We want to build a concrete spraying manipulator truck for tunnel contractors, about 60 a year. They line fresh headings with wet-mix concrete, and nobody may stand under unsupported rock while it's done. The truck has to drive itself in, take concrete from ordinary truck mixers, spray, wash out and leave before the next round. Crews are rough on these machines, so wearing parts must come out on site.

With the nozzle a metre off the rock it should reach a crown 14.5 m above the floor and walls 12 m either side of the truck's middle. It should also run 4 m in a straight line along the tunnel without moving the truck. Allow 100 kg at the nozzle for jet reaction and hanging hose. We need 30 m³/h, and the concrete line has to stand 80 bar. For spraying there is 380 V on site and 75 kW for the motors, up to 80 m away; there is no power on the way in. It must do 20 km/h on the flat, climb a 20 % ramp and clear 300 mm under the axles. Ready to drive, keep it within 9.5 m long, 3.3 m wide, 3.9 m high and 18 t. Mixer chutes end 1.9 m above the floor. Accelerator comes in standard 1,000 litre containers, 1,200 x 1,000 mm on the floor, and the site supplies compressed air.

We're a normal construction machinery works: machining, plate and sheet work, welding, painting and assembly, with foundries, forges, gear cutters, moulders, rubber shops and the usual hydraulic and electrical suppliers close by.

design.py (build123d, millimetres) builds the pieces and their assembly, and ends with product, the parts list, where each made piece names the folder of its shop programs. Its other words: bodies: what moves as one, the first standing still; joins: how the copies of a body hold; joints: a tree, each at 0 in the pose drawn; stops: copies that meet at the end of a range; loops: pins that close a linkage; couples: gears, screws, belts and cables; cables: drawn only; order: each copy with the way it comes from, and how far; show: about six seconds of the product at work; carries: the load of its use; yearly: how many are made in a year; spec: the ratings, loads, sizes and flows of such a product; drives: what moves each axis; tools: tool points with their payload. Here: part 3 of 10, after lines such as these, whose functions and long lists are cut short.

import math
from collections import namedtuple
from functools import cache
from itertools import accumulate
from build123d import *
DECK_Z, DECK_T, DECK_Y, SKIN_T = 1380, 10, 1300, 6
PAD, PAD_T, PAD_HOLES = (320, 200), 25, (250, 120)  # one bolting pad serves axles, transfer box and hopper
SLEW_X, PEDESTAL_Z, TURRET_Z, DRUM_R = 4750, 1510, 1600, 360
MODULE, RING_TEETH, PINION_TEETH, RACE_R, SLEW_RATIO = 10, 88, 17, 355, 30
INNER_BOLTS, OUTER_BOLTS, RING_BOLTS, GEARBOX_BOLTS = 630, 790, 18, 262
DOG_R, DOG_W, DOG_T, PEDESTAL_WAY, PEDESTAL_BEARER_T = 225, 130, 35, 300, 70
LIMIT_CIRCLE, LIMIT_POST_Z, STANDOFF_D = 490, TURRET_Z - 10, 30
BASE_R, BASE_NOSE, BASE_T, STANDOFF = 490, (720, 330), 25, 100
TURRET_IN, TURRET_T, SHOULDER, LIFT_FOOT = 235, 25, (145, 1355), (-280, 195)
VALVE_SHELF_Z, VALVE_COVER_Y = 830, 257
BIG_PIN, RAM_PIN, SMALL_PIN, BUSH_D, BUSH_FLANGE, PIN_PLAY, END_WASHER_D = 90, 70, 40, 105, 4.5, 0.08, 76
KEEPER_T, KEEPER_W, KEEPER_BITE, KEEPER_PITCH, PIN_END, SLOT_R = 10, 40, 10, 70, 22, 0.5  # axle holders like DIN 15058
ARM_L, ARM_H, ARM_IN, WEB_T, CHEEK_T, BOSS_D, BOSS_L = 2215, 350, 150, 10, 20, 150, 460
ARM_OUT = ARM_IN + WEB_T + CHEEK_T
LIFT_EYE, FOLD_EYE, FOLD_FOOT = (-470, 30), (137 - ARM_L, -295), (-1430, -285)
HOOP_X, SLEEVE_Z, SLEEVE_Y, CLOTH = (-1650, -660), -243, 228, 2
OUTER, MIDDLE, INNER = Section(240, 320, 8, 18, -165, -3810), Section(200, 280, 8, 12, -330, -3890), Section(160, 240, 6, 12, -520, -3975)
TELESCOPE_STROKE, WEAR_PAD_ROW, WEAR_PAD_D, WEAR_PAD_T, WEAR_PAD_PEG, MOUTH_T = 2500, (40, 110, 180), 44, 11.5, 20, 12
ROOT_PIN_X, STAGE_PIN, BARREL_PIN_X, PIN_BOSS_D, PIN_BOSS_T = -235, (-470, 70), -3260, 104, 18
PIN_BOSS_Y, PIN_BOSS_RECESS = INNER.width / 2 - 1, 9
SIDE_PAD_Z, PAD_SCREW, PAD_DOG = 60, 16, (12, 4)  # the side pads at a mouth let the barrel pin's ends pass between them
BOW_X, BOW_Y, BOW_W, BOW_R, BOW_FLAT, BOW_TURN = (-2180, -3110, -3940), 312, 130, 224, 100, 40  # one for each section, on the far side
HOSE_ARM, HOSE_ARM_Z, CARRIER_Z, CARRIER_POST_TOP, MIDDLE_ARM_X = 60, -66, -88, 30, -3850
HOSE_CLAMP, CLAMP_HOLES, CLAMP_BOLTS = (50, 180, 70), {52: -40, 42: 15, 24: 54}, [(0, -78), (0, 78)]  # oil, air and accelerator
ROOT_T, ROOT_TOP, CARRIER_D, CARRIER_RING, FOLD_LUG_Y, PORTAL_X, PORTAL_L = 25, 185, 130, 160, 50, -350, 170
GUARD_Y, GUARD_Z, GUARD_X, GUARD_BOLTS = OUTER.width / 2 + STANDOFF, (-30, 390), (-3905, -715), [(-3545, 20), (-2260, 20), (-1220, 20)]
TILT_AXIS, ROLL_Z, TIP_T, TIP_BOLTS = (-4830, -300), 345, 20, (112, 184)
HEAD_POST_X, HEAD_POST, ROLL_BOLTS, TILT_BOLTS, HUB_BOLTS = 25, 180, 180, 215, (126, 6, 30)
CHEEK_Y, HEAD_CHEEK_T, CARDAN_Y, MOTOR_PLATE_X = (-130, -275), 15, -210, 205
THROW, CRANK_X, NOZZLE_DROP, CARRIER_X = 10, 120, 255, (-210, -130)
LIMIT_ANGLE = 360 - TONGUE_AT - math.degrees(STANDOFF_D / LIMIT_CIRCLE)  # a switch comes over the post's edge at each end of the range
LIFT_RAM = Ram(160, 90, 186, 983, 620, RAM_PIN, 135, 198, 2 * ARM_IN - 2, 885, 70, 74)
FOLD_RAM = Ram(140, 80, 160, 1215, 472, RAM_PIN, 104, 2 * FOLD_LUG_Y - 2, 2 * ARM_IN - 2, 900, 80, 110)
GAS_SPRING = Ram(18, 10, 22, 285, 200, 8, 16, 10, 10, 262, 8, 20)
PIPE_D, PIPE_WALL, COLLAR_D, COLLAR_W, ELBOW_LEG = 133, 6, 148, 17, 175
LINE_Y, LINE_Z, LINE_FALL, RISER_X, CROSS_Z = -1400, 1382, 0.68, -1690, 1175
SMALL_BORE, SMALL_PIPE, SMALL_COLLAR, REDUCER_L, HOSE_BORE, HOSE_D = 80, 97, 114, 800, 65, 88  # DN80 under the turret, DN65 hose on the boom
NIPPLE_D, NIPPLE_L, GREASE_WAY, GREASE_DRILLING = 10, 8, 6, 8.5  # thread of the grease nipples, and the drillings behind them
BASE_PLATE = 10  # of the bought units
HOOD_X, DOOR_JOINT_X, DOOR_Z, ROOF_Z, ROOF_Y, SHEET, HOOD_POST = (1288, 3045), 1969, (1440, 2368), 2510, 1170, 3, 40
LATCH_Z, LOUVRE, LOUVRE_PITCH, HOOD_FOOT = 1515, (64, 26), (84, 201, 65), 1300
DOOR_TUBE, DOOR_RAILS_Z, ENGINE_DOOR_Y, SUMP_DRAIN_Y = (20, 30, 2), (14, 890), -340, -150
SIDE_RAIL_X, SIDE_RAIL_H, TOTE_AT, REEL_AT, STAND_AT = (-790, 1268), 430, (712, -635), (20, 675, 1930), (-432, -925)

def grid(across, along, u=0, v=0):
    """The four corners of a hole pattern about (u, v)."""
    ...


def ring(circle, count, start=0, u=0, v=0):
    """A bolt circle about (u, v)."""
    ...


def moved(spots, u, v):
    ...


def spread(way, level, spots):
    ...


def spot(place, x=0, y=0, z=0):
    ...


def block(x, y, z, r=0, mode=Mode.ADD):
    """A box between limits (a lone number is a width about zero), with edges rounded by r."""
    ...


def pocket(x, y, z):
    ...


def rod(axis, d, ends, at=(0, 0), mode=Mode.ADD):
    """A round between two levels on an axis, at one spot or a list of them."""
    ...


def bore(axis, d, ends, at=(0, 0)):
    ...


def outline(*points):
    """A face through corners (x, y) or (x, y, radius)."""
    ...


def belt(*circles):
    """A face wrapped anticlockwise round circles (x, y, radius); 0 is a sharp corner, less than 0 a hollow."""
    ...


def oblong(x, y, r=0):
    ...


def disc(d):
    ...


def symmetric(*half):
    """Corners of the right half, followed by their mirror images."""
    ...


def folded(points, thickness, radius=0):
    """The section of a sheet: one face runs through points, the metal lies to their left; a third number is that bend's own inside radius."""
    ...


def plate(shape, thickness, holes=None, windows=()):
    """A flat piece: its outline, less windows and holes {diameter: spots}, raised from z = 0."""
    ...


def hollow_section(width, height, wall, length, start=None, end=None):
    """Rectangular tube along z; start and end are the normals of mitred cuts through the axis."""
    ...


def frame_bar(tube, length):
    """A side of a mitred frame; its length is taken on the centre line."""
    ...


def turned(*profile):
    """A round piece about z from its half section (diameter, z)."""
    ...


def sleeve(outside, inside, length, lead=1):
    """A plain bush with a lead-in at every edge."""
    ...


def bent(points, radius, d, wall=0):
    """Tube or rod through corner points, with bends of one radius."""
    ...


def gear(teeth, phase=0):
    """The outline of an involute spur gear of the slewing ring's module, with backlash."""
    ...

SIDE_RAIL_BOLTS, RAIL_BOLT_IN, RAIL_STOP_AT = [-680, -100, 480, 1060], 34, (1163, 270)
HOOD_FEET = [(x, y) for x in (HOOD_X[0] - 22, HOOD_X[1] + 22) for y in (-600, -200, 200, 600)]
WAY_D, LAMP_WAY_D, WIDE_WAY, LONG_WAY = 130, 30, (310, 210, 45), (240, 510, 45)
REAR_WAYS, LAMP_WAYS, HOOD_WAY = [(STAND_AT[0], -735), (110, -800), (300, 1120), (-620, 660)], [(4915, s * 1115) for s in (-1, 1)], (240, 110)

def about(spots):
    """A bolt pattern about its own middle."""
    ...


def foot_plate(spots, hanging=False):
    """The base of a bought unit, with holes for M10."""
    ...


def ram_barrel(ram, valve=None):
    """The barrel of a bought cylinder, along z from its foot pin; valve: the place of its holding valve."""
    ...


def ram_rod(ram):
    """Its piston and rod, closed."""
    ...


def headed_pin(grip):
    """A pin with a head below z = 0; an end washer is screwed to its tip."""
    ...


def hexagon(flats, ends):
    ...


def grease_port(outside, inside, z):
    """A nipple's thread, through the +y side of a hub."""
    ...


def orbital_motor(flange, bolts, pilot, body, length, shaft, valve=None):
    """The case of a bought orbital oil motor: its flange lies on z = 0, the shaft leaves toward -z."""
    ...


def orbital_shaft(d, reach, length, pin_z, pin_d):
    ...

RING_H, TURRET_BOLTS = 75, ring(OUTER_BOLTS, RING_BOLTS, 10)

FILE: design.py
def make_slew_gearbox_case():
    with BuildPart() as case:
        add(turned((70.1, 110), (170, 110), (200, PAD_T), (294, PAD_T), (294, 0), (219.8, 0), (219.8, -30), (214, -30), (214, -190), (180, -200), (180, -270), (32.1, -270), (32.1, -180), (150, -180), (150, -60), (70.1, -60)))
        bore("z", 142, (-256, -214))  # brake chamber
        bore("z", 17.5, (0, PAD_T), ring(GEARBOX_BOLTS, 6, 30))
    return case.part


def make_slew_motor_case():
    with BuildPart() as case:
        rod("z", 120, (-410, -270))
        rod("z", 170, (-284, -270))
        rod("z", 19, (-292, -284), ring(146, 4, 45))
        block(70, (0, 90), (-380, -290), r=5)  # crossport relief valve
        bore("z", 32.1, (-345, -270))
        bore("z", 80, (-375, -345))
    return case.part


def make_slew_motor_shaft():
    with BuildPart() as shaft:
        rod("z", 32, (-345.2, -180.2))
        rod("z", 72, (-374.8, -345.2))  # rotor
        for z in (-250, -238, -226):
            rod("z", 138, (z, z + 6))  # brake discs
    return shaft.part


def make_slew_pinion():
    with BuildPart() as pinion:
        add(turned((0, -179.8), (149.8, -179.8), (149.8, -60.2), (70, -60.2), (70, 120), (0, 120)))
        extrude(Pos(0, 0, 120) * gear(PINION_TEETH, 0.5), 68)
    return pinion.part


# ---------------------------------------------------------------- Turret: a weldment, line-bored
def keeper_holes(d, x, z, turn=-90):
    """The bolts of the keeper of a pin at (x, z); turn is the direction in which it lies."""
    return [tuple(spot(keeper_place(d, x, z, turn), s * KEEPER_PITCH / 2))[:2] for s in (-1, 1)]


def keeper_place(d, x, z, turn=-90):
    return Pos(x, z) * Rot(0, 0, turn + 90) * Pos(0, -(d / 2 - KEEPER_BITE + KEEPER_W / 2))


def base_outline(grow=0):
    return belt((0, 0, BASE_R + grow), (BASE_NOSE[0] + grow, -BASE_NOSE[1] - grow, 0), (BASE_NOSE[0] + grow, BASE_NOSE[1] + grow, 0))


COVER_POSTS = [(x, s * y) for x, y in ((620, 230), (-70, 445)) for s in (-1, 1)]
SWIVEL_BOLTS = [(0, -180), (0, 180)]
LIMIT_SWITCHES = [ring(LIMIT_CIRCLE, 1, s * LIMIT_ANGLE)[0] for s in (-1, 1)]


def make_turret_base():
    # Slewing brings every bolt of the inner ring under one of the two holes for the torque wrench
    return plate(base_outline(), BASE_T, {300: [(0, 0)], 22: TURRET_BOLTS, 10: SWIVEL_BOLTS, 18: LIMIT_SWITCHES, 56: ring(INNER_BOLTS, 2, 90)})


def make_slew_dog():
    return plate(oblong(DOG_W, (PEDESTAL_Z - PAD_T - TURRET_Z, 0)), DOG_T)


def make_turret_side():
    shape = outline((-350, BASE_T), (300, BASE_T), (308, 1455, 95), (-12, 1455, 45), (-120, 970), (-200, 710), (-280, 425), (-350, 365))
    return plate(shape, TURRET_T, {BIG_PIN: [SHOULDER], RAM_PIN: [LIFT_FOOT], 12: keeper_holes(RAM_PIN, *LIFT_FOOT, 0)}, [oblong(124, (310, 655), 62)])


def make_shoulder_ring():
    return plate(disc(172), 20, {BIG_PIN: [(0, 0)], 12: keeper_holes(BIG_PIN, 0, 0)})


def make_turret_rib():
    return plate(outline((-120, 0), (300, 0), (300, 40, 12), (-95, 40, 12)), 20)


def make_turret_front():
    return plate(oblong(2 * TURRET_IN, (BASE_T, 1100)), 15, windows=[oblong(360, (860, 1065), 40)])  # way for the hoses


def make_turret_web():
    return plate(outline(*symmetric((150, 200, 60), (150, BASE_T), (TURRET_IN, BASE_T), (TURRET_IN, 760))), 15)


def make_lift_lug():
    foot = BASE_T - LIFT_FOOT[1]
    return plate(belt((0, 0, 75), (-100, foot, 0), (110, foot, 0)), TURRET_T, {RAM_PIN: [(0, 0)]})


def make_skirt():
    r, (x, y) = BASE_R - 4, BASE_NOSE
    flare = math.acos(r / math.hypot(x - 9, y - 4)) + math.atan2(y - 4, x - 9)
    with BuildPart() as skirt:
        with BuildLine():
            arc = CenterArc((0, 0), r - 2, math.degrees(flare), 360 - 2 * math.degrees(flare))
            for end, s in ((0, -1), (1, 1)):
                Line(arc @ end, arc @ end + (arc % end) * s * math.sqrt((x - 9) ** 2 + (y - 4) ** 2 - r**2))
        with BuildSketch(Plane(arc @ 0, (0, 0, 1), arc % 0)):
            Rectangle(STANDOFF, 4, align=(Align.MIN, Align.CENTER))
        sweep()
    return skirt.part


def make_standoff():
    with BuildPart() as post:
        rod("z", STANDOFF_D, (0, STANDOFF))
        chamfer(post.edges().sort_by(Axis.Z)[-1], 1)
        bore("z", 10, (STANDOFF - 22, STANDOFF))
    return post.part


def make_base_cover():
    # Its front is folded down, and shuts the skirt
    nose, width = BASE_NOSE[0], 2 * BASE_NOSE[1]
    with BuildPart() as cover:
        add(plate(base_outline(), SHEET, {11: COVER_POSTS}))
        pocket((-BASE_R, 306), 2 * (TURRET_IN + TURRET_T) + 6, 10)
        pocket((nose - 8, nose), 2 * width, 10)
        extrude(Plane.XZ * folded([(nose, 1 - STANDOFF), (nose, SHEET), (nose - 8, SHEET)], SHEET, SHEET), width / 2, both=True)
    return cover.part


VALVE_FEET, VALVE_COVER_BOLTS, LINE_FILTER_FEET = grid(130, 420, 570), [(470, 10), (665, 10)], grid(110, 110, 530, -110)


def make_valve_shelf():
    with BuildPart() as shelf:
        add(plate(outline(*[(x, y) for y, x in symmetric((TURRET_IN - 5, 300), (TURRET_IN - 5, 420), (VALVE_COVER_Y, 450), (VALVE_COVER_Y, 686))]), 20, {10: VALVE_FEET + LINE_FILTER_FEET}))
        for s in (-1, 1):
            bore("y", 10, (s * VALVE_COVER_Y, s * (VALVE_COVER_Y - 22)), VALVE_COVER_BOLTS)
    return shelf.part


def make_shelf_gusset():
    return plate(outline((0, 0), (0, -90), (150, -90), (175, 0)), 10)


def make_valve_cover():
    return plate(folded([(692, 0), (694, 185), (620, 372), (492, 388), (462, 305)], SHEET, 5), 2 * VALVE_COVER_Y)


def make_valve_cover_side():
    return plate(outline((446, -4, 8), (694, -4, 8), (697, 186), (623, 375), (490, 391), (458, 303)), SHEET, {11: VALVE_COVER_BOLTS}, [outline((530, 290, 5), (650, 255, 5), (615, 335, 5))])


def make_boom_valve_bank():
    with BuildPart() as bank:
        foot_plate(VALVE_FEET)
        block(100, 390, (BASE_PLATE, 150), r=5)
        sections = [(0, y) for y in range(-168, 169, 48)]
        rod("z", 40, (150, 230), sections)
        rod("x", 24, (-80, -50), [(y, z) for _, y in sections for z in (60, 115)])
    return bank.part


def make_line_filter():
    with BuildPart() as housing:
        foot_plate(LINE_FILTER_FEET, hanging=True)
        block(70, 80, (0, -50))
        rod("y", 112, (-80, 200), (15, -88))
        rod("z", 44, (-210, -80), (-62, 20))
    return housing.part


def make_swivel_neck():
    # Stands on the slew axis; its collar carries the line's thrust inside the body, and its bore narrows by 3 degrees
    foot = CROSS_Z + ELBOW_LEG - TURRET_Z
    outside = [(SMALL_COLLAR, foot), (SMALL_COLLAR, foot + COLLAR_W), (99.8, foot + COLLAR_W), (99.8, 20), (120, 20), (120, 40), (99.8, 40), (99.8, 60)]
    return turned((SMALL_BORE, foot), *outside, (HOSE_BORE, 60))


def make_swivel_body():
    with BuildPart() as swivel:
        add(turned((100, -15), (140, -15), (140, 80), (HOSE_D, 80), (HOSE_D, 130), (HOSE_BORE, 130), (HOSE_BORE, 60.2), (100, 60.2), (100, 40.2), (120.2, 40.2), (120.2, 19.8), (100, 19.8)))
        for s in (-1, 1):
            block(50, (s * 65, s * 200), (BASE_T, BASE_T + BASE_PLATE))
        bore("z", 11, 100, SWIVEL_BOLTS)
    return swivel.part


# ---------------------------------------------------------------- Pins and bushes of the boom
def pivot_pin(d, grip):
    """From z = 0 through its lugs; beyond them a slot takes the keeper."""
    with BuildPart() as pin:
        rod("z", d - PIN_PLAY, (0, grip + PIN_END))
        chamfer(pin.edges().filter_by(GeomType.CIRCLE), 2)
        block(d, (-d, KEEPER_BITE - d / 2), (grip - SLOT_R, grip + KEEPER_T + SLOT_R), SLOT_R, Mode.SUBTRACT)
    return pin.part


SHOULDER_GRIP, FOOT_GRIP, FOLD_GRIP = 2 * (TURRET_IN + TURRET_T + 20), 2 * (TURRET_IN + TURRET_T), 2 * (FOLD_LUG_Y + ROOT_T)


def make_shoulder_pin():
    return pivot_pin(BIG_PIN, SHOULDER_GRIP)


def make_elbow_pin():
    return pivot_pin(BIG_PIN, 2 * ARM_OUT)


def make_rod_pin():
    return pivot_pin(RAM_PIN, 2 * ARM_OUT)


def make_lift_foot_pin():
    return pivot_pin(RAM_PIN, FOOT_GRIP)


def make_fold_foot_pin():
    return pivot_pin(RAM_PIN, FOLD_GRIP)


def make_keeper():
    return plate(oblong(110, KEEPER_W, 6), KEEPER_T, {13.5: [(s * KEEPER_PITCH / 2, 0) for s in (-1, 1)]})


def make_pivot_bush():
    return turned((BIG_PIN + 2, BUSH_FLANGE), (128, BUSH_FLANGE), (128, 0), (BUSH_D + 0.05, 0), (BUSH_D + 0.05, -88), (BUSH_D - 2, -90), (BIG_PIN, -90), (BIG_PIN, BUSH_FLANGE - 1))


def make_lift_cylinder_barrel():
    return ram_barrel(LIFT_RAM, ((-175, -80), 90, (490, 650)))


def make_lift_cylinder_rod():
    return ram_rod(LIFT_RAM)


def make_fold_cylinder_barrel():
    return ram_barrel(FOLD_RAM, (80, (-128, -72), (140, 270)))


def make_fold_cylinder_rod():
    return ram_rod(FOLD_RAM)


# ---------------------------------------------------------------- Main arm: a welded box under the sleeve
ELBOW, LAMP_POST_AT, LAMP_POST_T = (-ARM_L, 0), (-250, 60), 10
LAMP_POST_BOLTS = moved([(0, 25), (0, 75)], *LAMP_POST_AT)


def make_arm_web():
    shape = belt((0, 0, ARM_H / 2), (115 - ARM_L, ARM_H / 2, 0), (*ELBOW, 130), (*FOLD_EYE, 78), (-1780, -ARM_H / 2, 0))
    return plate(shape, WEB_T, {BOSS_D + 0.2: [(0, 0)], BIG_PIN: [ELBOW], RAM_PIN: [LIFT_EYE, FOLD_EYE]})


def make_root_cheek():
    shape = belt((0, 0, 160), (-800, 130, 30), (-800, -130, 30))
    return plate(shape, CHEEK_T, {BOSS_D + 0.2: [(0, 0)], RAM_PIN: [LIFT_EYE], 12: keeper_holes(RAM_PIN, *LIFT_EYE), 10: LAMP_POST_BOLTS})


def make_nose_cheek():
    shape = belt((-1730, 130, 30), (135 - ARM_L, 130, 30), (*ELBOW, 116), (*FOLD_EYE, 66), (-1760, -120, 30))
    return plate(shape, CHEEK_T, {BIG_PIN: [ELBOW], RAM_PIN: [FOLD_EYE], 12: keeper_holes(BIG_PIN, *ELBOW, 90) + keeper_holes(RAM_PIN, *FOLD_EYE, 90)})


def make_arm_top():
    top = ARM_H / 2 - 8
    return plate(folded([(top, -15), (top, top), (130 - ARM_L, top)], WEB_T, top - WEB_T), 2 * ARM_IN)


def make_arm_bottom():
    return plate(oblong((180 - ARM_L, -700), 2 * ARM_IN), WEB_T)


def make_arm_diaphragm():
    return plate(oblong(2 * ARM_IN, ARM_H - 16 - 2 * WEB_T, 15), WEB_T, {40: [(0, 0)]})


def greased_boss(outside, length, seat=BUSH_D):
    """Grease fills the room between its two bushes, and is forced out along both."""
    with BuildPart() as boss:
        add(sleeve(outside, seat, length))
        grease_port(outside, seat, length / 2)
    return boss.part


def make_shoulder_boss():
    return greased_boss(BOSS_D, BOSS_L)


# The sleeve's folds: x along the arm, height of its top, half width at its shoulder
SLEEVE_ROWS = [(-2255, 304, 228), (-2230, 304, 228), (-2150, 288, 210), (-2040, 306, 224), (-1920, 298, 214), (-1800, 290, 222), (-1690, 272, 210), (-1610, 272, 210), (-1540, 284, 216), (-1465, 314, 224),
               (-1380, 276, 211), (-1250, 282, 222), (-1120, 270, 212), (-980, 279, 223), (-850, 270, 213), (-770, 278, 221), (-700, 272, 210), (-620, 272, 210), (-530, 274, 221), (-430, 270, 214), (-305, 273, 222)]
HOOP = SLEEVE_ROWS[6][1:]


def sleeve_line(top, half):
    return [(SLEEVE_Y, SLEEVE_Z), (half, top), (-half, top), (-SLEEVE_Y, SLEEVE_Z)]


def sleeve_room(top, half, below=0):
    """What the sleeve encloses, carried on below its hem."""
    hem = (SLEEVE_Y - CLOTH + 0.2 + (SLEEVE_Y - half) * below / (top - SLEEVE_Z), SLEEVE_Z - below)
    return outline(*symmetric(hem, (half - CLOTH, top - CLOTH, 100)))


def make_arm_sleeve():
    with BuildPart() as cloth:
        loft([Plane.YZ.offset(x) * folded(sleeve_line(top, half), CLOTH, 100) for x, top, half in SLEEVE_ROWS], ruled=True)
        split(bisect_by=Plane.XY.offset(SLEEVE_Z + 0.2))
    return cloth.part


def make_sleeve_flap():
    # The hose portal swings between the two flaps
    return plate(outline((-2365, SLEEVE_Z + 1, 10), (SLEEVE_ROWS[1][0], SLEEVE_Z + 1), (SLEEVE_ROWS[1][0], 300), (-2365, 294, 25)), CLOTH)


def make_sleeve_belly():
    return plate(oblong((-1780, -760), 2 * SLEEVE_Y, 10), CLOTH)


def make_sleeve_hoop():
    web = ARM_IN + WEB_T
    edge = [(y - math.copysign(CLOTH + 0.1, y), z - CLOTH * (z > 0), 100 * (z > 0)) for y, z in sleeve_line(*HOOP)]
    with BuildPart() as hoop:
        add(plate(outline(*edge), SKIN_T))
        pocket(2 * web, (ARM_H / 2, 2 * SLEEVE_Z), 20)
        pocket(2 * ARM_OUT, (ARM_H / 2 - 14, 2 * SLEEVE_Z), 20)
        pocket(2 * SLEEVE_Y, (-ARM_H / 2 + 20, 2 * SLEEVE_Z), 20)
        pocket(260, (0, HOOP[0] - 12), 20)  # way for the hoses
    return hoop.part


def make_lamp_post():
    return plate(oblong(70, (0, 400), 8), LAMP_POST_T, {11: moved(LAMP_POST_BOLTS, -LAMP_POST_AT[0], -LAMP_POST_AT[1])})


LAMP_HOODS, LAMP_HOOD = [(-190, 505), (-355, 390)], (200, 150, 115)


def make_lamp_hood():
    length, width, height = LAMP_HOOD
    with BuildPart() as hood:
        extrude(folded([(width / 2, -height), (width / 2, 0), (-width / 2, 0), (-width / 2, -height)], SHEET, 4), length / 2, both=True)
        bore("y", 11, 20)
    return hood.part


def make_work_lamp():
    with BuildPart() as lamp:
        block((-108, -30), 120, (-108, -18), r=12)
        block((-60, 20), 40, (-40, 0))
        bore("z", 10, (-20, 0))
    return lamp.part


# ---------------------------------------------------------------- Forearm: three nested boxes, each of an upper and a lower folded half
Pads = namedtuple("Pads", "xs y side_x inside")  # a station of wear pads: in rows along the corners, and two on each web


def root_pads(section):
    return Pads([section.root - x for x in WEAR_PAD_ROW], section.width / 2 - section.wall - section.radius - WEAR_PAD_D / 2, section.root - WEAR_PAD_ROW[0], False)


def mouth_pads(section, sliding):
    return Pads([section.tip + x for x in WEAR_PAD_ROW], root_pads(sliding).y, section.tip + WEAR_PAD_ROW[1], True)


OUTER_PADS, MIDDLE_PADS, INNER_PADS = [mouth_pads(OUTER, MIDDLE)], [root_pads(MIDDLE), mouth_pads(MIDDLE, INNER)], [root_pads(INNER)]


def pad_places(section, pads):
    """A station of wear pads round a section, with z pointing at the section they run on."""
    xs, y, side_x, inside = pads
    half_w, half_h = (size / 2 - section.wall * inside for size in section[:2])
    places = []
    for sign, s in zip("-+" if inside else "+-", (1, -1)):
        places += spread(sign + "z", s * half_h, [(x, side_y) for x in xs for side_y in (-y, y)]) + spread(sign + "y", s * half_w, [(side_x, z) for z in (-SIDE_PAD_Z, SIDE_PAD_Z)])
    return places


def box_half(section, stations, pin_d, pins):
    """The upper half of a boom section, with holes for the pegs and screws of its pads and for cross pins."""
    # The seams lie in the webs, on the neutral axis, so that the flanges that the pads bend have no weld
    y, z = section.width / 2, section.height / 2
    with BuildPart() as half:
        extrude(Plane.YZ.offset(section.tip) * folded([(y, 0), (y, z), (-y, z), (-y, 0)], section.wall, section.radius), section.root - section.tip)
        for pads in stations:
            d = PAD_SCREW if pads.inside else WEAR_PAD_PEG
            bore("z", d, section.height, [(x, s * pads.y) for x in pads.xs for s in (-1, 1)])
            bore("y", d, section.width, (pads.side_x, SIDE_PAD_Z))
        bore("y", pin_d, section.width, pins)
    return half.part


STAGE_PINS = [(STAGE_PIN[0], s * STAGE_PIN[1]) for s in (-1, 1)]


def make_outer_box_half():
    return box_half(OUTER, OUTER_PADS, SMALL_PIN + 4, (ROOT_PIN_X, 0))  # the root pin bears in the cheeks


def make_middle_box_half():
    return box_half(MIDDLE, MIDDLE_PADS, SMALL_PIN, STAGE_PIN)


def make_inner_box_half():
    return box_half(INNER, INNER_PADS, PIN_BOSS_D + 0.2, (BARREL_PIN_X, 0))


def make_pin_boss():
    # Welded into the web of the inner section. One has its back to the pin's head; the other's recess sinks the washer under the skin
    recess, floor = END_WASHER_D + 4, PIN_BOSS_T - PIN_BOSS_RECESS
    return turned((SMALL_PIN, 0), (PIN_BOSS_D, 0), (PIN_BOSS_D, PIN_BOSS_T), (recess, PIN_BOSS_T), (recess, floor), (SMALL_PIN, floor))


def make_wear_pad():
    # At a section's root, and reached when that is drawn out of the mouth; the fitter faces it to suit each welded box
    peg = WEAR_PAD_PEG + 0.08
    return turned((0, -5.5), (peg - 1.5, -5.5), (peg, -4.5), (peg, 0), (WEAR_PAD_D, 0), (WEAR_PAD_D, WEAR_PAD_T - 1), (WEAR_PAD_D - 3, WEAR_PAD_T), (0, WEAR_PAD_T))


def make_mouth_pad():
    # With its screw backed off from outside it slides out of the mouth, to be shimmed or changed
    hole = PAD_DOG[0] + 0.1
    return turned((hole, 0), (WEAR_PAD_D, 0), (WEAR_PAD_D, WEAR_PAD_T - 1), (WEAR_PAD_D - 3, WEAR_PAD_T), (hole, WEAR_PAD_T))


def make_pad_screw():
    dog_d, dog_l = PAD_DOG
    with BuildPart() as screw:
        add(turned((0, -dog_l), (dog_d, -dog_l), (dog_d, 0), (PAD_SCREW, 0), (PAD_SCREW, OUTER.wall), (0, OUTER.wall)))
        with BuildSketch(Plane.XY.offset(OUTER.wall)):
            RegularPolygon(4, 6, major_radius=False)
        extrude(amount=-5, mode=Mode.SUBTRACT)
    return screw.part


def make_mouth_plate():
    # Backs the pads that carry the reach of both telescopes; a key reaches their screws through it
    keys = [(x, s * OUTER_PADS[0].y) for x in WEAR_PAD_ROW for s in (-1, 1)]
    return plate(oblong((0, 240), OUTER.width - 20, 10), MOUTH_T, {PAD_SCREW + 2: keys})


# Every hose is clamped to each of the three sections, and hangs in a loop from one to the next
BOW_END, HOSE_BOLT = BOW_Y + BOW_W / 2, HOSE_D + 10.1
BOW_BOLTS_X = (-41, 41)


def make_hose_arm():
    return hollow_section(HOSE_ARM, HOSE_ARM, 4, BOW_END - INNER.width / 2)


def make_hose_bow():
    # The concrete hose hangs over it at its least bending radius
    turn = math.radians(BOW_TURN)
    leg = BOW_R * math.tan(turn / 2)
    corner, wing = BOW_FLAT / 2 + leg, leg + 30
    with BuildPart() as bow:
        extrude(folded(symmetric((corner + wing * math.cos(turn), -wing * math.sin(turn)), (corner, 0)), SKIN_T, BOW_R - SKIN_T), BOW_W / 2, both=True)
        bore("y", 11, 20, [(x, s * HOSE_BOLT / 2) for x in BOW_BOLTS_X for s in (-1, 1)])
    return bow.part


def make_hose_u_bolt():
    r, foot = HOSE_BOLT / 2, -HOSE_D / 2 - 20
    with BuildPart() as bolt:
        with BuildLine(Plane.YZ):
            Line((-r, foot), (-r, 0))
            ThreePointArc((-r, 0), (0, r), (r, 0))
            Line((r, 0), (r, foot))
        with BuildSketch(Plane((0, -r, foot))):
            Circle(5)
        sweep()
    return bolt.part


def make_hose_clamp():
    length, width, height = HOSE_CLAMP
    with BuildPart() as clamp:
        block(length, width, (0, height))
        for d, y in CLAMP_HOLES.items():
            bore("x", d + 0.5, length, (y, height / 2))
        rod("z", 16, (height, height + 10), CLAMP_BOLTS)
    return clamp.part


def make_lug_plate():
    return plate(oblong((-370, 150), OUTER.width - 10, 20), ROOT_T)


HOLDING_VALVE_BOLTS = [(-350, -35), (-350, 125)]


def make_forearm_cheek():
    shape = belt((0, 0, 115), (OUTER.root, ROOT_TOP, 0), (-945, ROOT_TOP, 0), (-945, -180, 0), (OUTER.root, -180, 0))
    return plate(shape, ROOT_T, {CARRIER_RING + 0.2: [(0, 0)], SMALL_PIN: [(ROOT_PIN_X, 0)], 10: HOLDING_VALVE_BOLTS})


def make_carrier_ring():
    # The elbow's seat, welded into the cheek
    return sleeve(CARRIER_RING, CARRIER_D, ROOT_T)


def make_holding_valve():
    with BuildPart() as valve:
        block(60, 190, (0, 11))
        block(56, 126, (11, 55), r=4)
        rod("x", 22, (-70, 80), [(y, 32) for y in (-35, 35)])
        bore("z", 11, (0, 11), about(HOLDING_VALVE_BOLTS))
    return valve.part


def make_bush_carrier():
    # Pressed through both cheeks once the telescope is in
    return greased_boss(CARRIER_D + 0.06, OUTER.width + 2 * ROOT_T)


def make_hose_portal_half():
    y = OUTER.width / 2 + ROOT_T - 8
    return plate(folded([(y, 0), (y, 280), (0, 280)], SKIN_T, 9), PORTAL_L)


def make_fold_lug():
    top = -OUTER.height / 2 - ROOT_T - FOLD_FOOT[1]
    return plate(belt((0, 0, 68), (110, top, 0), (-330, top, 0)), ROOT_T, {RAM_PIN: [(0, 0)], 12: keeper_holes(RAM_PIN, 0, 0, 90)})


def make_hose_clamp_plate():
    return plate(outline((0, 0), (0, -42, 10), (150, -42), (215, 0)), 20)


def make_guard():
    (low, top), (tip, root), y = GUARD_Z, GUARD_X, GUARD_Y + SHEET
    shape = outline((tip, low + 20), (-3080, low), (-1120, low), (-900, 280), (root, 280), (root, top + 1), (tip, top + 1))
    windows = [oblong((-3370, -1955), (185, 235), 25), outline((-3820, 258, 8), (-3820, 170, 8), (-3730, 140, 8), (-3675, 258, 8)), oblong((-3605, -3545), (170, 230), 30), oblong((-3450, -3420), (195, 225), 15)]
    with BuildPart() as guard:
        extrude(Plane.YZ.offset(tip) * folded([(y, low), (y, top), (-y, top), (-y, low)], SHEET, 30), root - tip)
        extrude(Plane.XZ * shape, 2 * y, both=True, mode=Mode.INTERSECT)
        extrude([Plane.XZ * window for window in windows], 2 * y, both=True, mode=Mode.SUBTRACT)
        bore("y", 11, 4 * y, GUARD_BOLTS)
    return guard.part


HOSE_SADDLES = [(-3740, 95), (-3250, 40)]


def make_hose_saddle():
    with BuildPart() as saddle:
        extrude(folded([(0, -40), (66, -40), (66, 40), (0, 40)], SHEET, 4), 70, both=True)
    return saddle.part


def make_tip_plate():
    return plate(oblong(INNER.width - 6, INNER.height - 6, 18), TIP_T, {16: grid(*TIP_BOLTS)})


def make_telescope_rod():
    with BuildPart() as piston:
        rod("x", 56, (ROOT_PIN_X - 20, -3050))
        rod("x", 74.9, (-480 - TELESCOPE_STROKE, -3050))
        rod("y", 76, OUTER.width - 2 * OUTER.wall - 2, (ROOT_PIN_X, 0))
        block((ROOT_PIN_X - 45, ROOT_PIN_X + 45), 130, (28, 135), r=4)  # double counterbalance valve, flanged on the hollow rod
        bore("y", SMALL_PIN + 0.1, OUTER.width, (ROOT_PIN_X, 0))
    return piston.part


def make_telescope_stage():
    with BuildPart() as stage:
        rod("x", 90, (-350, -3150))
        rod("x", 104.9, (-580 - TELESCOPE_STROKE, -3150))
        block((STAGE_PIN[0] - 32, STAGE_PIN[0] + 32), MIDDLE.width - 2 * MIDDLE.wall - 2, 2 * STAGE_PIN[1] + 66)
        bore("x", 56.1, (-350, -480))
        bore("x", 75, (-480, -3050))
        bore("y", SMALL_PIN + 0.1, MIDDLE.width, STAGE_PINS)
    return stage.part


def make_telescope_barrel():
    with BuildPart() as barrel:
        rod("x", 125, (-510, -3200))
        block((-3200, BARREL_PIN_X), 80, 56)
        rod("y", 76, 2 * (PIN_BOSS_Y - PIN_BOSS_T - 1), (BARREL_PIN_X, 0))
        bore("x", 90.1, (-510, -580))
        bore("x", 105, (-580, -3150))
        bore("y", SMALL_PIN + 0.1, INNER.width, (BARREL_PIN_X, 0))
    return barrel.part


def make_root_pin():
    return headed_pin(OUTER.width + 2 * ROOT_T)


def cross_pin(length):
    """Pressed through both walls of a section; the next section keeps it in."""
    d = SMALL_PIN + 0.04
    return turned((0, 0), (d - 1, 0), (d, 1), (d, length - 1), (d - 1, length), (0, length))


def make_stage_pin():
    return cross_pin(MIDDLE.width + 16)


# ---------------------------------------------------------------- Spray head
ROLL_FACE = HEAD_POST_X + HEAD_POST + 20
ROLL_L = INNER.tip - TIP_T - TILT_AXIS[0] - ROLL_FACE


def make_roll_actuator_case():
    drop = -TILT_AXIS[1] - ROLL_Z
    with BuildPart() as case:
        with BuildSketch(Plane.YZ.offset(75)):
            Circle(78)
        for x, z, tall in ((150, 8, 98), (370, 32, 120), (450, 0, 92)):
            with BuildSketch(Plane.YZ.offset(x)):
                with Locations((0, z)):
                    Ellipse(94, tall + 0.5)
        loft(ruled=True)
        rod("x", 128, (440, ROLL_L), (0, drop + 20))
        block((ROLL_L - 22, ROLL_L), INNER.width - 8, (drop - 117, drop + 117))
        bore("x", 17.5, (ROLL_L - 22, ROLL_L), grid(*TIP_BOLTS, 0, drop))
        bore("x", 100.1, (75, 130))
        bore("x", 150, (130, 400))
    return case.part


def make_roll_actuator_shaft():
    with BuildPart() as shaft:
        add(turned((0, 0), (212, 0), (212, 18), (100, 18), (100, 130.2), (149.8, 130.2), (149.8, 399.8), (0, 399.8)))
        bore("z", 13.5, (0, 18), ring(ROLL_BOLTS, 8, 22.5))
    return shaft.part


HEAD_POST_Z, TILT_FACE = (225, 530), CHEEK_Y[0] + HEAD_POST / 2


def make_head_post():
    return hollow_section(HEAD_POST, HEAD_POST, 10, HEAD_POST_Z[1] - HEAD_POST_Z[0])


def make_roll_flange():
    return plate(disc(212), 20, {12: ring(ROLL_BOLTS, 8, 22.5)})


def make_tilt_bracket():
    x0, x1 = HEAD_POST_X + 15, HEAD_POST_X + HEAD_POST - 15
    return plate(belt((0, 0, 130), (x1, 190, 0), (x1, 420, 0), (x0, 420, 0), (x0, 230, 0)), 20, {150: [(0, 0)], 12: ring(TILT_BOLTS, 8, 22.5)})


HOSE_LOOP, HOSE_LOOPS_Z = [(0, -60, 0), (-95, -60, 0), (-95, 60, 0), (0, 60, 0)], (-50, 50)

def make_hose_loop():
    return bent(HOSE_LOOP, 45, 14)


def make_tilt_actuator_case():
    with BuildPart() as case:
        add(turned((110.1, -18), (149.9, -18), (149.9, 0), (250, 0), (250, 18), (180, 18), (180, 300, 10), (0, 300), (0, 260), (130, 260), (130, 30), (110.1, 30)))
        block((80, 130), 80, (90, 210), r=5)
        bore("z", 13.5, (0, 18), ring(TILT_BOLTS, 8, 22.5))
    return case.part


def make_tilt_actuator_shaft():
    with BuildPart() as shaft:
        add(turned((0, TILT_FACE), (148, TILT_FACE), (148, -18.2), (110, -18.2), (110, 30.2), (129.8, 30.2), (129.8, 259.8), (0, 259.8)))
        bore("z", 12, (TILT_FACE, TILT_FACE + 21.8), ring(*HUB_BOLTS))
    return shaft.part


CARDAN_PIN, BALL_D, BRUSH_BOLTS, CRANK_DOWEL = 30, 35, 126, 36
HEAD_CHEEK = [(0, 0, 160), (MOTOR_PLATE_X, -110, 0), (MOTOR_PLATE_X, 110, 0)]


def make_inner_cheek():
    return plate(belt(*HEAD_CHEEK), HEAD_CHEEK_T, {CARDAN_PIN: [(0, 0)], 13.5: ring(*HUB_BOLTS)})


def make_outer_cheek():
    return plate(belt(*HEAD_CHEEK), HEAD_CHEEK_T, {CARDAN_PIN: [(0, 0)], 28: ring(*HUB_BOLTS), 16: [(MOTOR_PLATE_X + 15 - CRANK_DOWEL, 0)]})  # holes for driver and punch


def make_motor_plate():
    return plate(oblong(CHEEK_Y[0] - CHEEK_Y[1] + HEAD_CHEEK_T, 240, 12), 15, {80: [(0, 0)], 12: ring(BRUSH_BOLTS, 4, 45)})


def make_brush_motor_case():
    return orbital_motor(156, BRUSH_BOLTS, 80, 100, 180, 25, (96, (-125, 150), (66, 175)))


def make_brush_motor_shaft():
    return orbital_shaft(25, 48, 180, CRANK_DOWEL, 8)


ECCENTRIC_X, ECCENTRIC_L, ECCENTRIC_BORES = CRANK_X + 16, 64, ((25, 29), (19.97, 19))


def make_eccentric():
    # Its pin turns a ball in the carrier's tail
    with BuildPart() as crank:
        rod("z", 60, (0, ECCENTRIC_L))
        chamfer(crank.edges().filter_by(GeomType.CIRCLE), 1)
        (shaft_d, shaft_depth), (pin_d, pin_depth) = ECCENTRIC_BORES
        bore("z", shaft_d, (ECCENTRIC_L - shaft_depth, ECCENTRIC_L))
        bore("z", pin_d, (0, pin_depth), (0, THROW))
        bore("x", 7.97, 60, (0, MOTOR_PLATE_X + 15 - CRANK_DOWEL - ECCENTRIC_X))
    return crank.part


def make_tail_ball():
    with BuildPart() as ball:
        Sphere(14.45)
        Box(40, 40, 16, mode=Mode.INTERSECT)
        bore("z", 20, 16)
    return ball.part


def make_tail_ball_seat():
    with BuildPart() as seat:
        rod("z", BALL_D, 12)
        Sphere(14.5, mode=Mode.SUBTRACT)
    return seat.part


KINGPIN_Z, CARDAN_D, CARDAN_TOP, YAW_END = (-42, -125), 84, 36, 3.2
YAW_SLEEVE_D, YAW_SEAT, CRANK_SEAT, CRANK_PLATE_H, CRANK_PLATE_T = 70, 48, 72, 120, 20


def make_cardan_post():
    # Pitches on a cross pin and carries the nozzle's yaw on its shank
    d = SMALL_PIN - PIN_PLAY
    with BuildPart() as post:
        add(turned((0, CARDAN_TOP), (CARDAN_D - 4, CARDAN_TOP), (CARDAN_D, CARDAN_TOP - 2), (CARDAN_D, KINGPIN_Z[0]), (d, KINGPIN_Z[0]), (d, KINGPIN_Z[1] + 1), (d - 2, KINGPIN_Z[1]), (0, KINGPIN_Z[1])))
        bore("y", CARDAN_PIN + 6, CARDAN_D)
        bore("z", 12, (KINGPIN_Z[1], KINGPIN_Z[1] + 30))
        bore("z", NIPPLE_D, (0, CARDAN_TOP))  # grease fills the room between the bushes
    return post.part


CHEEK_GAP = CHEEK_Y[0] - CHEEK_Y[1] - HEAD_CHEEK_T


def flanged_bush(d, outside, length, flange_d, flange_t):
    """Its flange stands on z = 0; the shank below is pressed into a bore of outside."""
    tight = outside + 0.05
    return turned((d + 2, flange_t), (flange_d, flange_t), (flange_d, 0), (tight, 0), (tight, 1 - length), (outside - 1, -length), (d + 2, -length), (d, 1 - length), (d, flange_t - 1))


def make_cardan_bush():
    return flanged_bush(CARDAN_PIN + 0.02, CARDAN_PIN + 6, 30, 41, (CHEEK_GAP - CARDAN_D) / 2 - 0.3)


def make_crank_bearing_plate():
    # Keeps the nozzle's weight off the motor's shaft
    with BuildPart() as bearing:
        add(plate(oblong(CHEEK_GAP, CRANK_PLATE_H), CRANK_PLATE_T, {CRANK_SEAT: [(0, 0)]}))
        grease_port(CRANK_PLATE_H, CRANK_SEAT, CRANK_PLATE_T / 2)
    return bearing.part


def make_crank_bush():
    # Pressed in with its hole under the nipple; the turning eccentric spreads the grease
    with BuildPart() as bush:
        add(flanged_bush(60.1, CRANK_SEAT, CRANK_PLATE_T, 82, 3))
        bore("y", GREASE_WAY, (0, CRANK_SEAT), (0, -CRANK_PLATE_T / 2))
    return bush.part


def make_cardan_pin():
    # Runs in the post's bushes, and is pressed into the outer cheek under its head
    d, tight, length = CARDAN_PIN - 0.05, CARDAN_PIN + 0.04, CHEEK_GAP + 2 * HEAD_CHEEK_T - 1
    return turned((0, -8), (42, -8), (44, -7), (44, 0), (tight, 0), (tight, HEAD_CHEEK_T - 1), (d, HEAD_CHEEK_T), (d, length - 1), (d - 2, length), (0, length))


def make_yaw_sleeve():
    return greased_boss(YAW_SLEEVE_D, KINGPIN_Z[0] - KINGPIN_Z[1] - 2 * YAW_END, YAW_SEAT)


def make_yaw_bush():
    return flanged_bush(SMALL_PIN, YAW_SEAT, 30, 60, YAW_END - 0.2)


CARRIER_PIPE, TAIL_X, BRIDGE_Z = 102, math.hypot(CRANK_X, THROW) - 6, -112


def make_carrier_bridge():
    return plate(outline((CARRIER_X[1] + 12, -32), (0, -54, 100), (TAIL_X, -32), (TAIL_X, 32), (0, 54, 100), (CARRIER_X[1] + 12, 32)), 20, {70.2: [(0, 0)]})


def carrier_plate(top, holes):
    return plate(outline(*symmetric((68, -NOZZLE_DROP - 68, 60), (68, -190), (40, -165), (40, top, 30))), 12, {CARRIER_PIPE + 0.2: [(0, -NOZZLE_DROP)], **holes})


def make_carrier_hanger():
    return carrier_plate(BRIDGE_Z + 35, {})


def make_carrier_tail():
    return carrier_plate(38, {BALL_D - 0.04: [(0, 0)]})


CARRIER_PATH, CARRIER_BEND = [(CARRIER_X[0], 0, 0), (380, 0, 0), (490, 0, -92)], 200


def make_carrier_pipe():
    return bent(CARRIER_PATH, CARRIER_BEND, CARRIER_PIPE, 10)


def make_inlet_collar():
    # The coupling that is swaged on the hose grips it
    return sleeve(SMALL_COLLAR, CARRIER_PIPE + 0.2, COLLAR_W)


MIXER_L, NOZZLE_SEAT, INJECTOR_Z, MIXER_D = 225, 45, 45, (136, 150)
INLETS = [(24, 80), (36, 145)]  # thread and place of the accelerator's and the air's
JETS, JET_D, JET_L, JET_Z, JET_LEAN, INJECTOR_WAIST = 12, 8, 24, 75, 35, 90
NOZZLE_COLLAR, NOZZLE_RING, NOZZLE_BOLTS = (128, 12), (168, 10), ring(148, 6)


def make_mixing_body():
    # Air and accelerator meet in the chamber round the injector ring; a bolted ring clamps the nozzle's collar in its seat
    (collar_d, collar_t), flange = NOZZLE_COLLAR, NOZZLE_RING[0]
    outside = [(MIXER_D[0], 0), (MIXER_D[0], 105), (MIXER_D[1], 118), (MIXER_D[1], MIXER_L - 39), (flange, MIXER_L - 30), (flange, MIXER_L)]
    seat = [(collar_d, MIXER_L), (collar_d, MIXER_L - collar_t), (107, MIXER_L - collar_t), (105, MIXER_L - collar_t - 1), (105, INJECTOR_Z), (80, INJECTOR_Z)]
    with BuildPart() as mixer:
        add(turned((CARRIER_PIPE + 0.2, 0), *outside, *seat, (80, 25), (CARRIER_PIPE + 0.2, 25)))
        for d, z in INLETS:
            bore("y", d, (0, -80), (0, z))
        bore("z", 10, (MIXER_L - 22, MIXER_L), NOZZLE_BOLTS)
    return mixer.part


def make_nozzle_ring():
    with BuildPart() as clamp:
        add(sleeve(NOZZLE_RING[0], 118.6, NOZZLE_RING[1], 0.5))
        bore("z", 11, (0, NOZZLE_RING[1]), NOZZLE_BOLTS)
    return clamp.part


INJECTOR_L = MIXER_L - NOZZLE_SEAT - INJECTOR_Z
JET_PLACES = [Rot(0, 0, 360 * k / JETS) * Pos(INJECTOR_WAIST / 2, 0, JET_Z) * Rot(0, JET_LEAN - 90, 0) for k in range(JETS)]


def make_injector_ring():
    # The air carries the accelerator through its jets, which lean forward all round the stream
    land = 104.9
    with BuildPart() as injector:
        add(turned((80, 0), (land - 2, 0), (land, 1), (land, 14), (INJECTOR_WAIST, 14), (INJECTOR_WAIST, INJECTOR_L - 14), (land, INJECTOR_L - 14), (land, INJECTOR_L), (80, INJECTOR_L)))
        with Locations(*JET_PLACES):
            Cylinder(JET_D / 2, JET_L, mode=Mode.SUBTRACT)
    return injector.part


def hose_tail(thread, bore_d):
    """Seals in its taper thread (DIN 158), with the hexagon standing clear."""
    with BuildPart() as tail:
        rod("z", thread, (-14, 3))
        hexagon(thread + 8, (3, 15))
        rod("z", thread + 1, (15, 50))
        bore("z", bore_d, (-14, 50))
    return tail.part


def make_accelerator_inlet():
    return hose_tail(INLETS[0][0], 8)


def make_air_inlet():
    return hose_tail(INLETS[1][0], 29)


NOZZLE_L = 430


def make_nozzle():
    d, t = NOZZLE_COLLAR[0] - 0.2, NOZZLE_COLLAR[1]
    return turned((80, -NOZZLE_SEAT), (104.8, -NOZZLE_SEAT), (104.8, -t), (d, -t), (d, 0), (118, 0), (108, NOZZLE_L, 14), (50, NOZZLE_L), (50, NOZZLE_L - 90))


# ---------------------------------------------------------------- Hood: a welded frame with its skin and doors
HOOD_L, HOOD_TOP = HOOD_X[1] - HOOD_X[0], DOOR_Z[1] + 4
HOOD_IN = DECK_Y - SHEET
DOOR_X = (HOOD_X[0] + DOOR_JOINT_X) / 2, (DOOR_JOINT_X + HOOD_X[1]) / 2
DOOR_W = DOOR_JOINT_X - HOOD_X[0], HOOD_X[1] - DOOR_JOINT_X
HOOD_POST_L = HOOD_TOP - DECK_Z - 1.5 * HOOD_POST
ROOF = [(DECK_Y, HOOD_TOP), (DECK_Y, HOOD_TOP + 35), (ROOF_Y, ROOF_Z), (-ROOF_Y, ROOF_Z), (-DECK_Y, HOOD_TOP + 35), (-DECK_Y, HOOD_TOP)]
BEACON_AT, EXHAUST_AT = (HOOD_X[1] - 55, -1105), (2880, 500)


def hood_end(s, windows=()):
    """An end wall, with its foot folded to side s."""
    top, face, reach = HOOD_TOP - DECK_Z, SHEET * (s < 0), s * (HOOD_POST + SHEET)
    shape = outline(*symmetric((HOOD_FOOT / 2, 10), (HOOD_FOOT / 2 + 4, 10), (HOOD_FOOT / 2 + 4, 0), (HOOD_IN, 0), (HOOD_IN, top + 33.5, 5), (ROOF_Y - 1.2, ROOF_Z - SHEET - DECK_Z, 5)))
    with BuildPart() as wall:
        add(plate(shape, SHEET, {WAY_D: [HOOD_WAY]}, windows))
        extrude(Plane.ZY * folded([(face, 10), (face, 0), (face + reach, 0)][::s], SHEET, SHEET), HOOD_FOOT / 2, both=True)
        bore("y", 11, (0, SHEET), [(y, face + s * (SHEET + 22)) for _, y in HOOD_FEET[:4]])
    return wall.part


def make_hood_wall():
    return hood_end(-1)


def make_hood_front_wall():
    # A fifth door, on the open deck beside the cab, gives on the diesel's service side
    return hood_end(1, [Pos(ENGINE_DOOR_Y, -DECK_Z) * oblong(DOOR_W[0], (DOOR_Z[0] - 4, HOOD_TOP), 2)])


def make_hood_roof():
    with BuildPart() as roof:
        extrude(Plane.YZ * folded([(y, z - ROOF_Z) for y, z in ROOF], SHEET, 4), HOOD_L)
        bore("z", 11, 10, (BEACON_AT[0] - HOOD_X[0], BEACON_AT[1]))
        bore("z", 120, 10, (EXHAUST_AT[0] - HOOD_X[0], EXHAUST_AT[1]))
    return roof.part


def make_hood_post():
    return hollow_section(HOOD_POST, HOOD_POST, 3, HOOD_POST_L)


def make_hood_rail():
    return hollow_section(HOOD_POST, HOOD_POST, 3, HOOD_L - 2 * SHEET)


def door_skin(width, windows=()):
    latch = oblong(100, (LATCH_Z - DOOR_Z[0] - 45, LATCH_Z - DOOR_Z[0] + 45), 8)
    return plate(oblong(width - 6, (0, DOOR_Z[1] - DOOR_Z[0]), 5), SHEET, windows=[latch, *windows])


def make_cabinet_door():
    return door_skin(DOOR_W[0])


def make_louvred_door():
    pair, group, rise = LOUVRE_PITCH
    rows = [63 + rise * k for k in range(6)] + [528 + rise * k for k in range(6)]
    slots = [Pos(group * k + s * pair / 2, z) * oblong(*LOUVRE, 10) for z in rows for k in range(-2, 3) for s in (-1, 1) if k or z > rows[1]]
    return door_skin(DOOR_W[1], slots)


def make_hood_sill():
    # The doors end above it, and so swing clear of the concrete line
    return plate(oblong(HOOD_L, (0, DOOR_Z[0] - 4 - DECK_Z)), SHEET)


HINGE_RISE, DOOR_SWING = 8, 90
HINGE_Y, HINGE_Z, STRUT_LUG_T, STRUT_PINS = DECK_Y + HINGE_RISE, HOOD_TOP - 2, 12, [(31, -160), (50, -460)]  # inward and up from the hinge
# A tube frame is stitch welded behind each skin, and the strut's lug to one of its stiles
DOOR_FRAME_W = DOOR_W[0] - HOOD_POST - 4 * STRUT_LUG_T - 24 - DOOR_TUBE[0], DOOR_RAILS_Z[1] - DOOR_RAILS_Z[0]  # the louvred doors' frames are square


def make_door_stile():
    return frame_bar(DOOR_TUBE, DOOR_RAILS_Z[1] - DOOR_RAILS_Z[0])


def make_door_rail():
    return frame_bar(DOOR_TUBE, DOOR_FRAME_W[0])


def make_hinge_leaf():
    with BuildPart() as leaf:
        block(120, (8, 25), (0, 3))
        for s in (-1, 1):
            block((s * 25.2, s * 60), (2, 10), (0, 5))
            rod("x", 15, (s * 25.2, s * 60), (0, HINGE_RISE))
        rod("x", 8, 120, (0, HINGE_RISE))
    return leaf.part


def make_hinge_flap():
    with BuildPart() as flap:
        block(120, (-8, -25), (0, 3))
        block(50, (-2, -10), (0, 5))
        rod("x", 15, 50, (0, HINGE_RISE))
        block(50, 2 * (HINGE_RISE - 3), (HINGE_RISE, HINGE_RISE + 15))  # the heel that stops it
        bore("x", 8.1, 50, (0, HINGE_RISE))
    return flap.part


def make_gas_spring_tube():
    # Holds the door up; near shut it passes centre and holds the door to
    return ram_barrel(GAS_SPRING)


def make_gas_spring_rod():
    return ram_rod(GAS_SPRING)


def make_strut_lug():
    foot = HINGE_RISE + SHEET - STRUT_PINS[0][0]
    return plate(belt((0, 0, 13), (-20, foot, 0), (20, foot, 0)), STRUT_LUG_T, {6: [(0, 0)]})


def make_shoulder_screw():
    return turned((0, -11), (6, -11), (6, 0), (7.98, 0), (7.98, 12), (13, 12), (13, 17.5), (0, 17.5))


def make_door_latch():
    with BuildPart() as latch:
        extrude(oblong(122, 108, 12), 3)
        extrude(oblong(99.6, 89.6, 8), -24)
        for s in (-1, 1):
            extrude(Plane.XZ * outline((s * 49, -SHEET - 0.1), (s * 50.5, -SHEET - 0.1), (s * 49, -12)), 15, both=True)
            pocket((s * 14, s * 42), (-34, 22), (-18, 3))
    return latch.part


def make_beacon():
    return turned((0, -14), (10, -14), (10, 0), (105, 0), (105, 22), (96, 22), (90, 85, 25), (0, 85))


# ---------------------------------------------------------------- Rear deck
def side_rail(s):
    """A slotted side rail, whose flanges point toward s."""
    length, top = SIDE_RAIL_X[1] - SIDE_RAIL_X[0], SIDE_RAIL_H
    section = [(s * 50, 0), (0, 0), (0, top), (s * 22, top)]
    slots = [oblong(x, (z - 14, z + 14), 6) for z, start in ((94, 150), (212, 225), (330, 300)) for x in ((start, 1125), (1202, 1975))]
    with BuildPart() as rail:
        extrude(Plane.YZ * folded(section[::-s], SHEET, 4), length)
        extrude(Plane.XZ * outline((0, -1), (length, -1), (length, top + 1), (272, top + 1), (272, top - 10), (0, 10)), 60, both=True, mode=Mode.INTERSECT)
        extrude([Plane.XZ * slot for slot in slots], 10, both=True, mode=Mode.SUBTRACT)
        bore("z", 11, 10, [(x - SIDE_RAIL_X[0], s * RAIL_BOLT_IN) for x in SIDE_RAIL_BOLTS])
        if s < 0:
            bore("y", 11, 10, RAIL_STOP_AT)
    return rail.part


def make_near_side_rail():
    return side_rail(1)


def make_far_side_rail():
    return side_rail(-1)
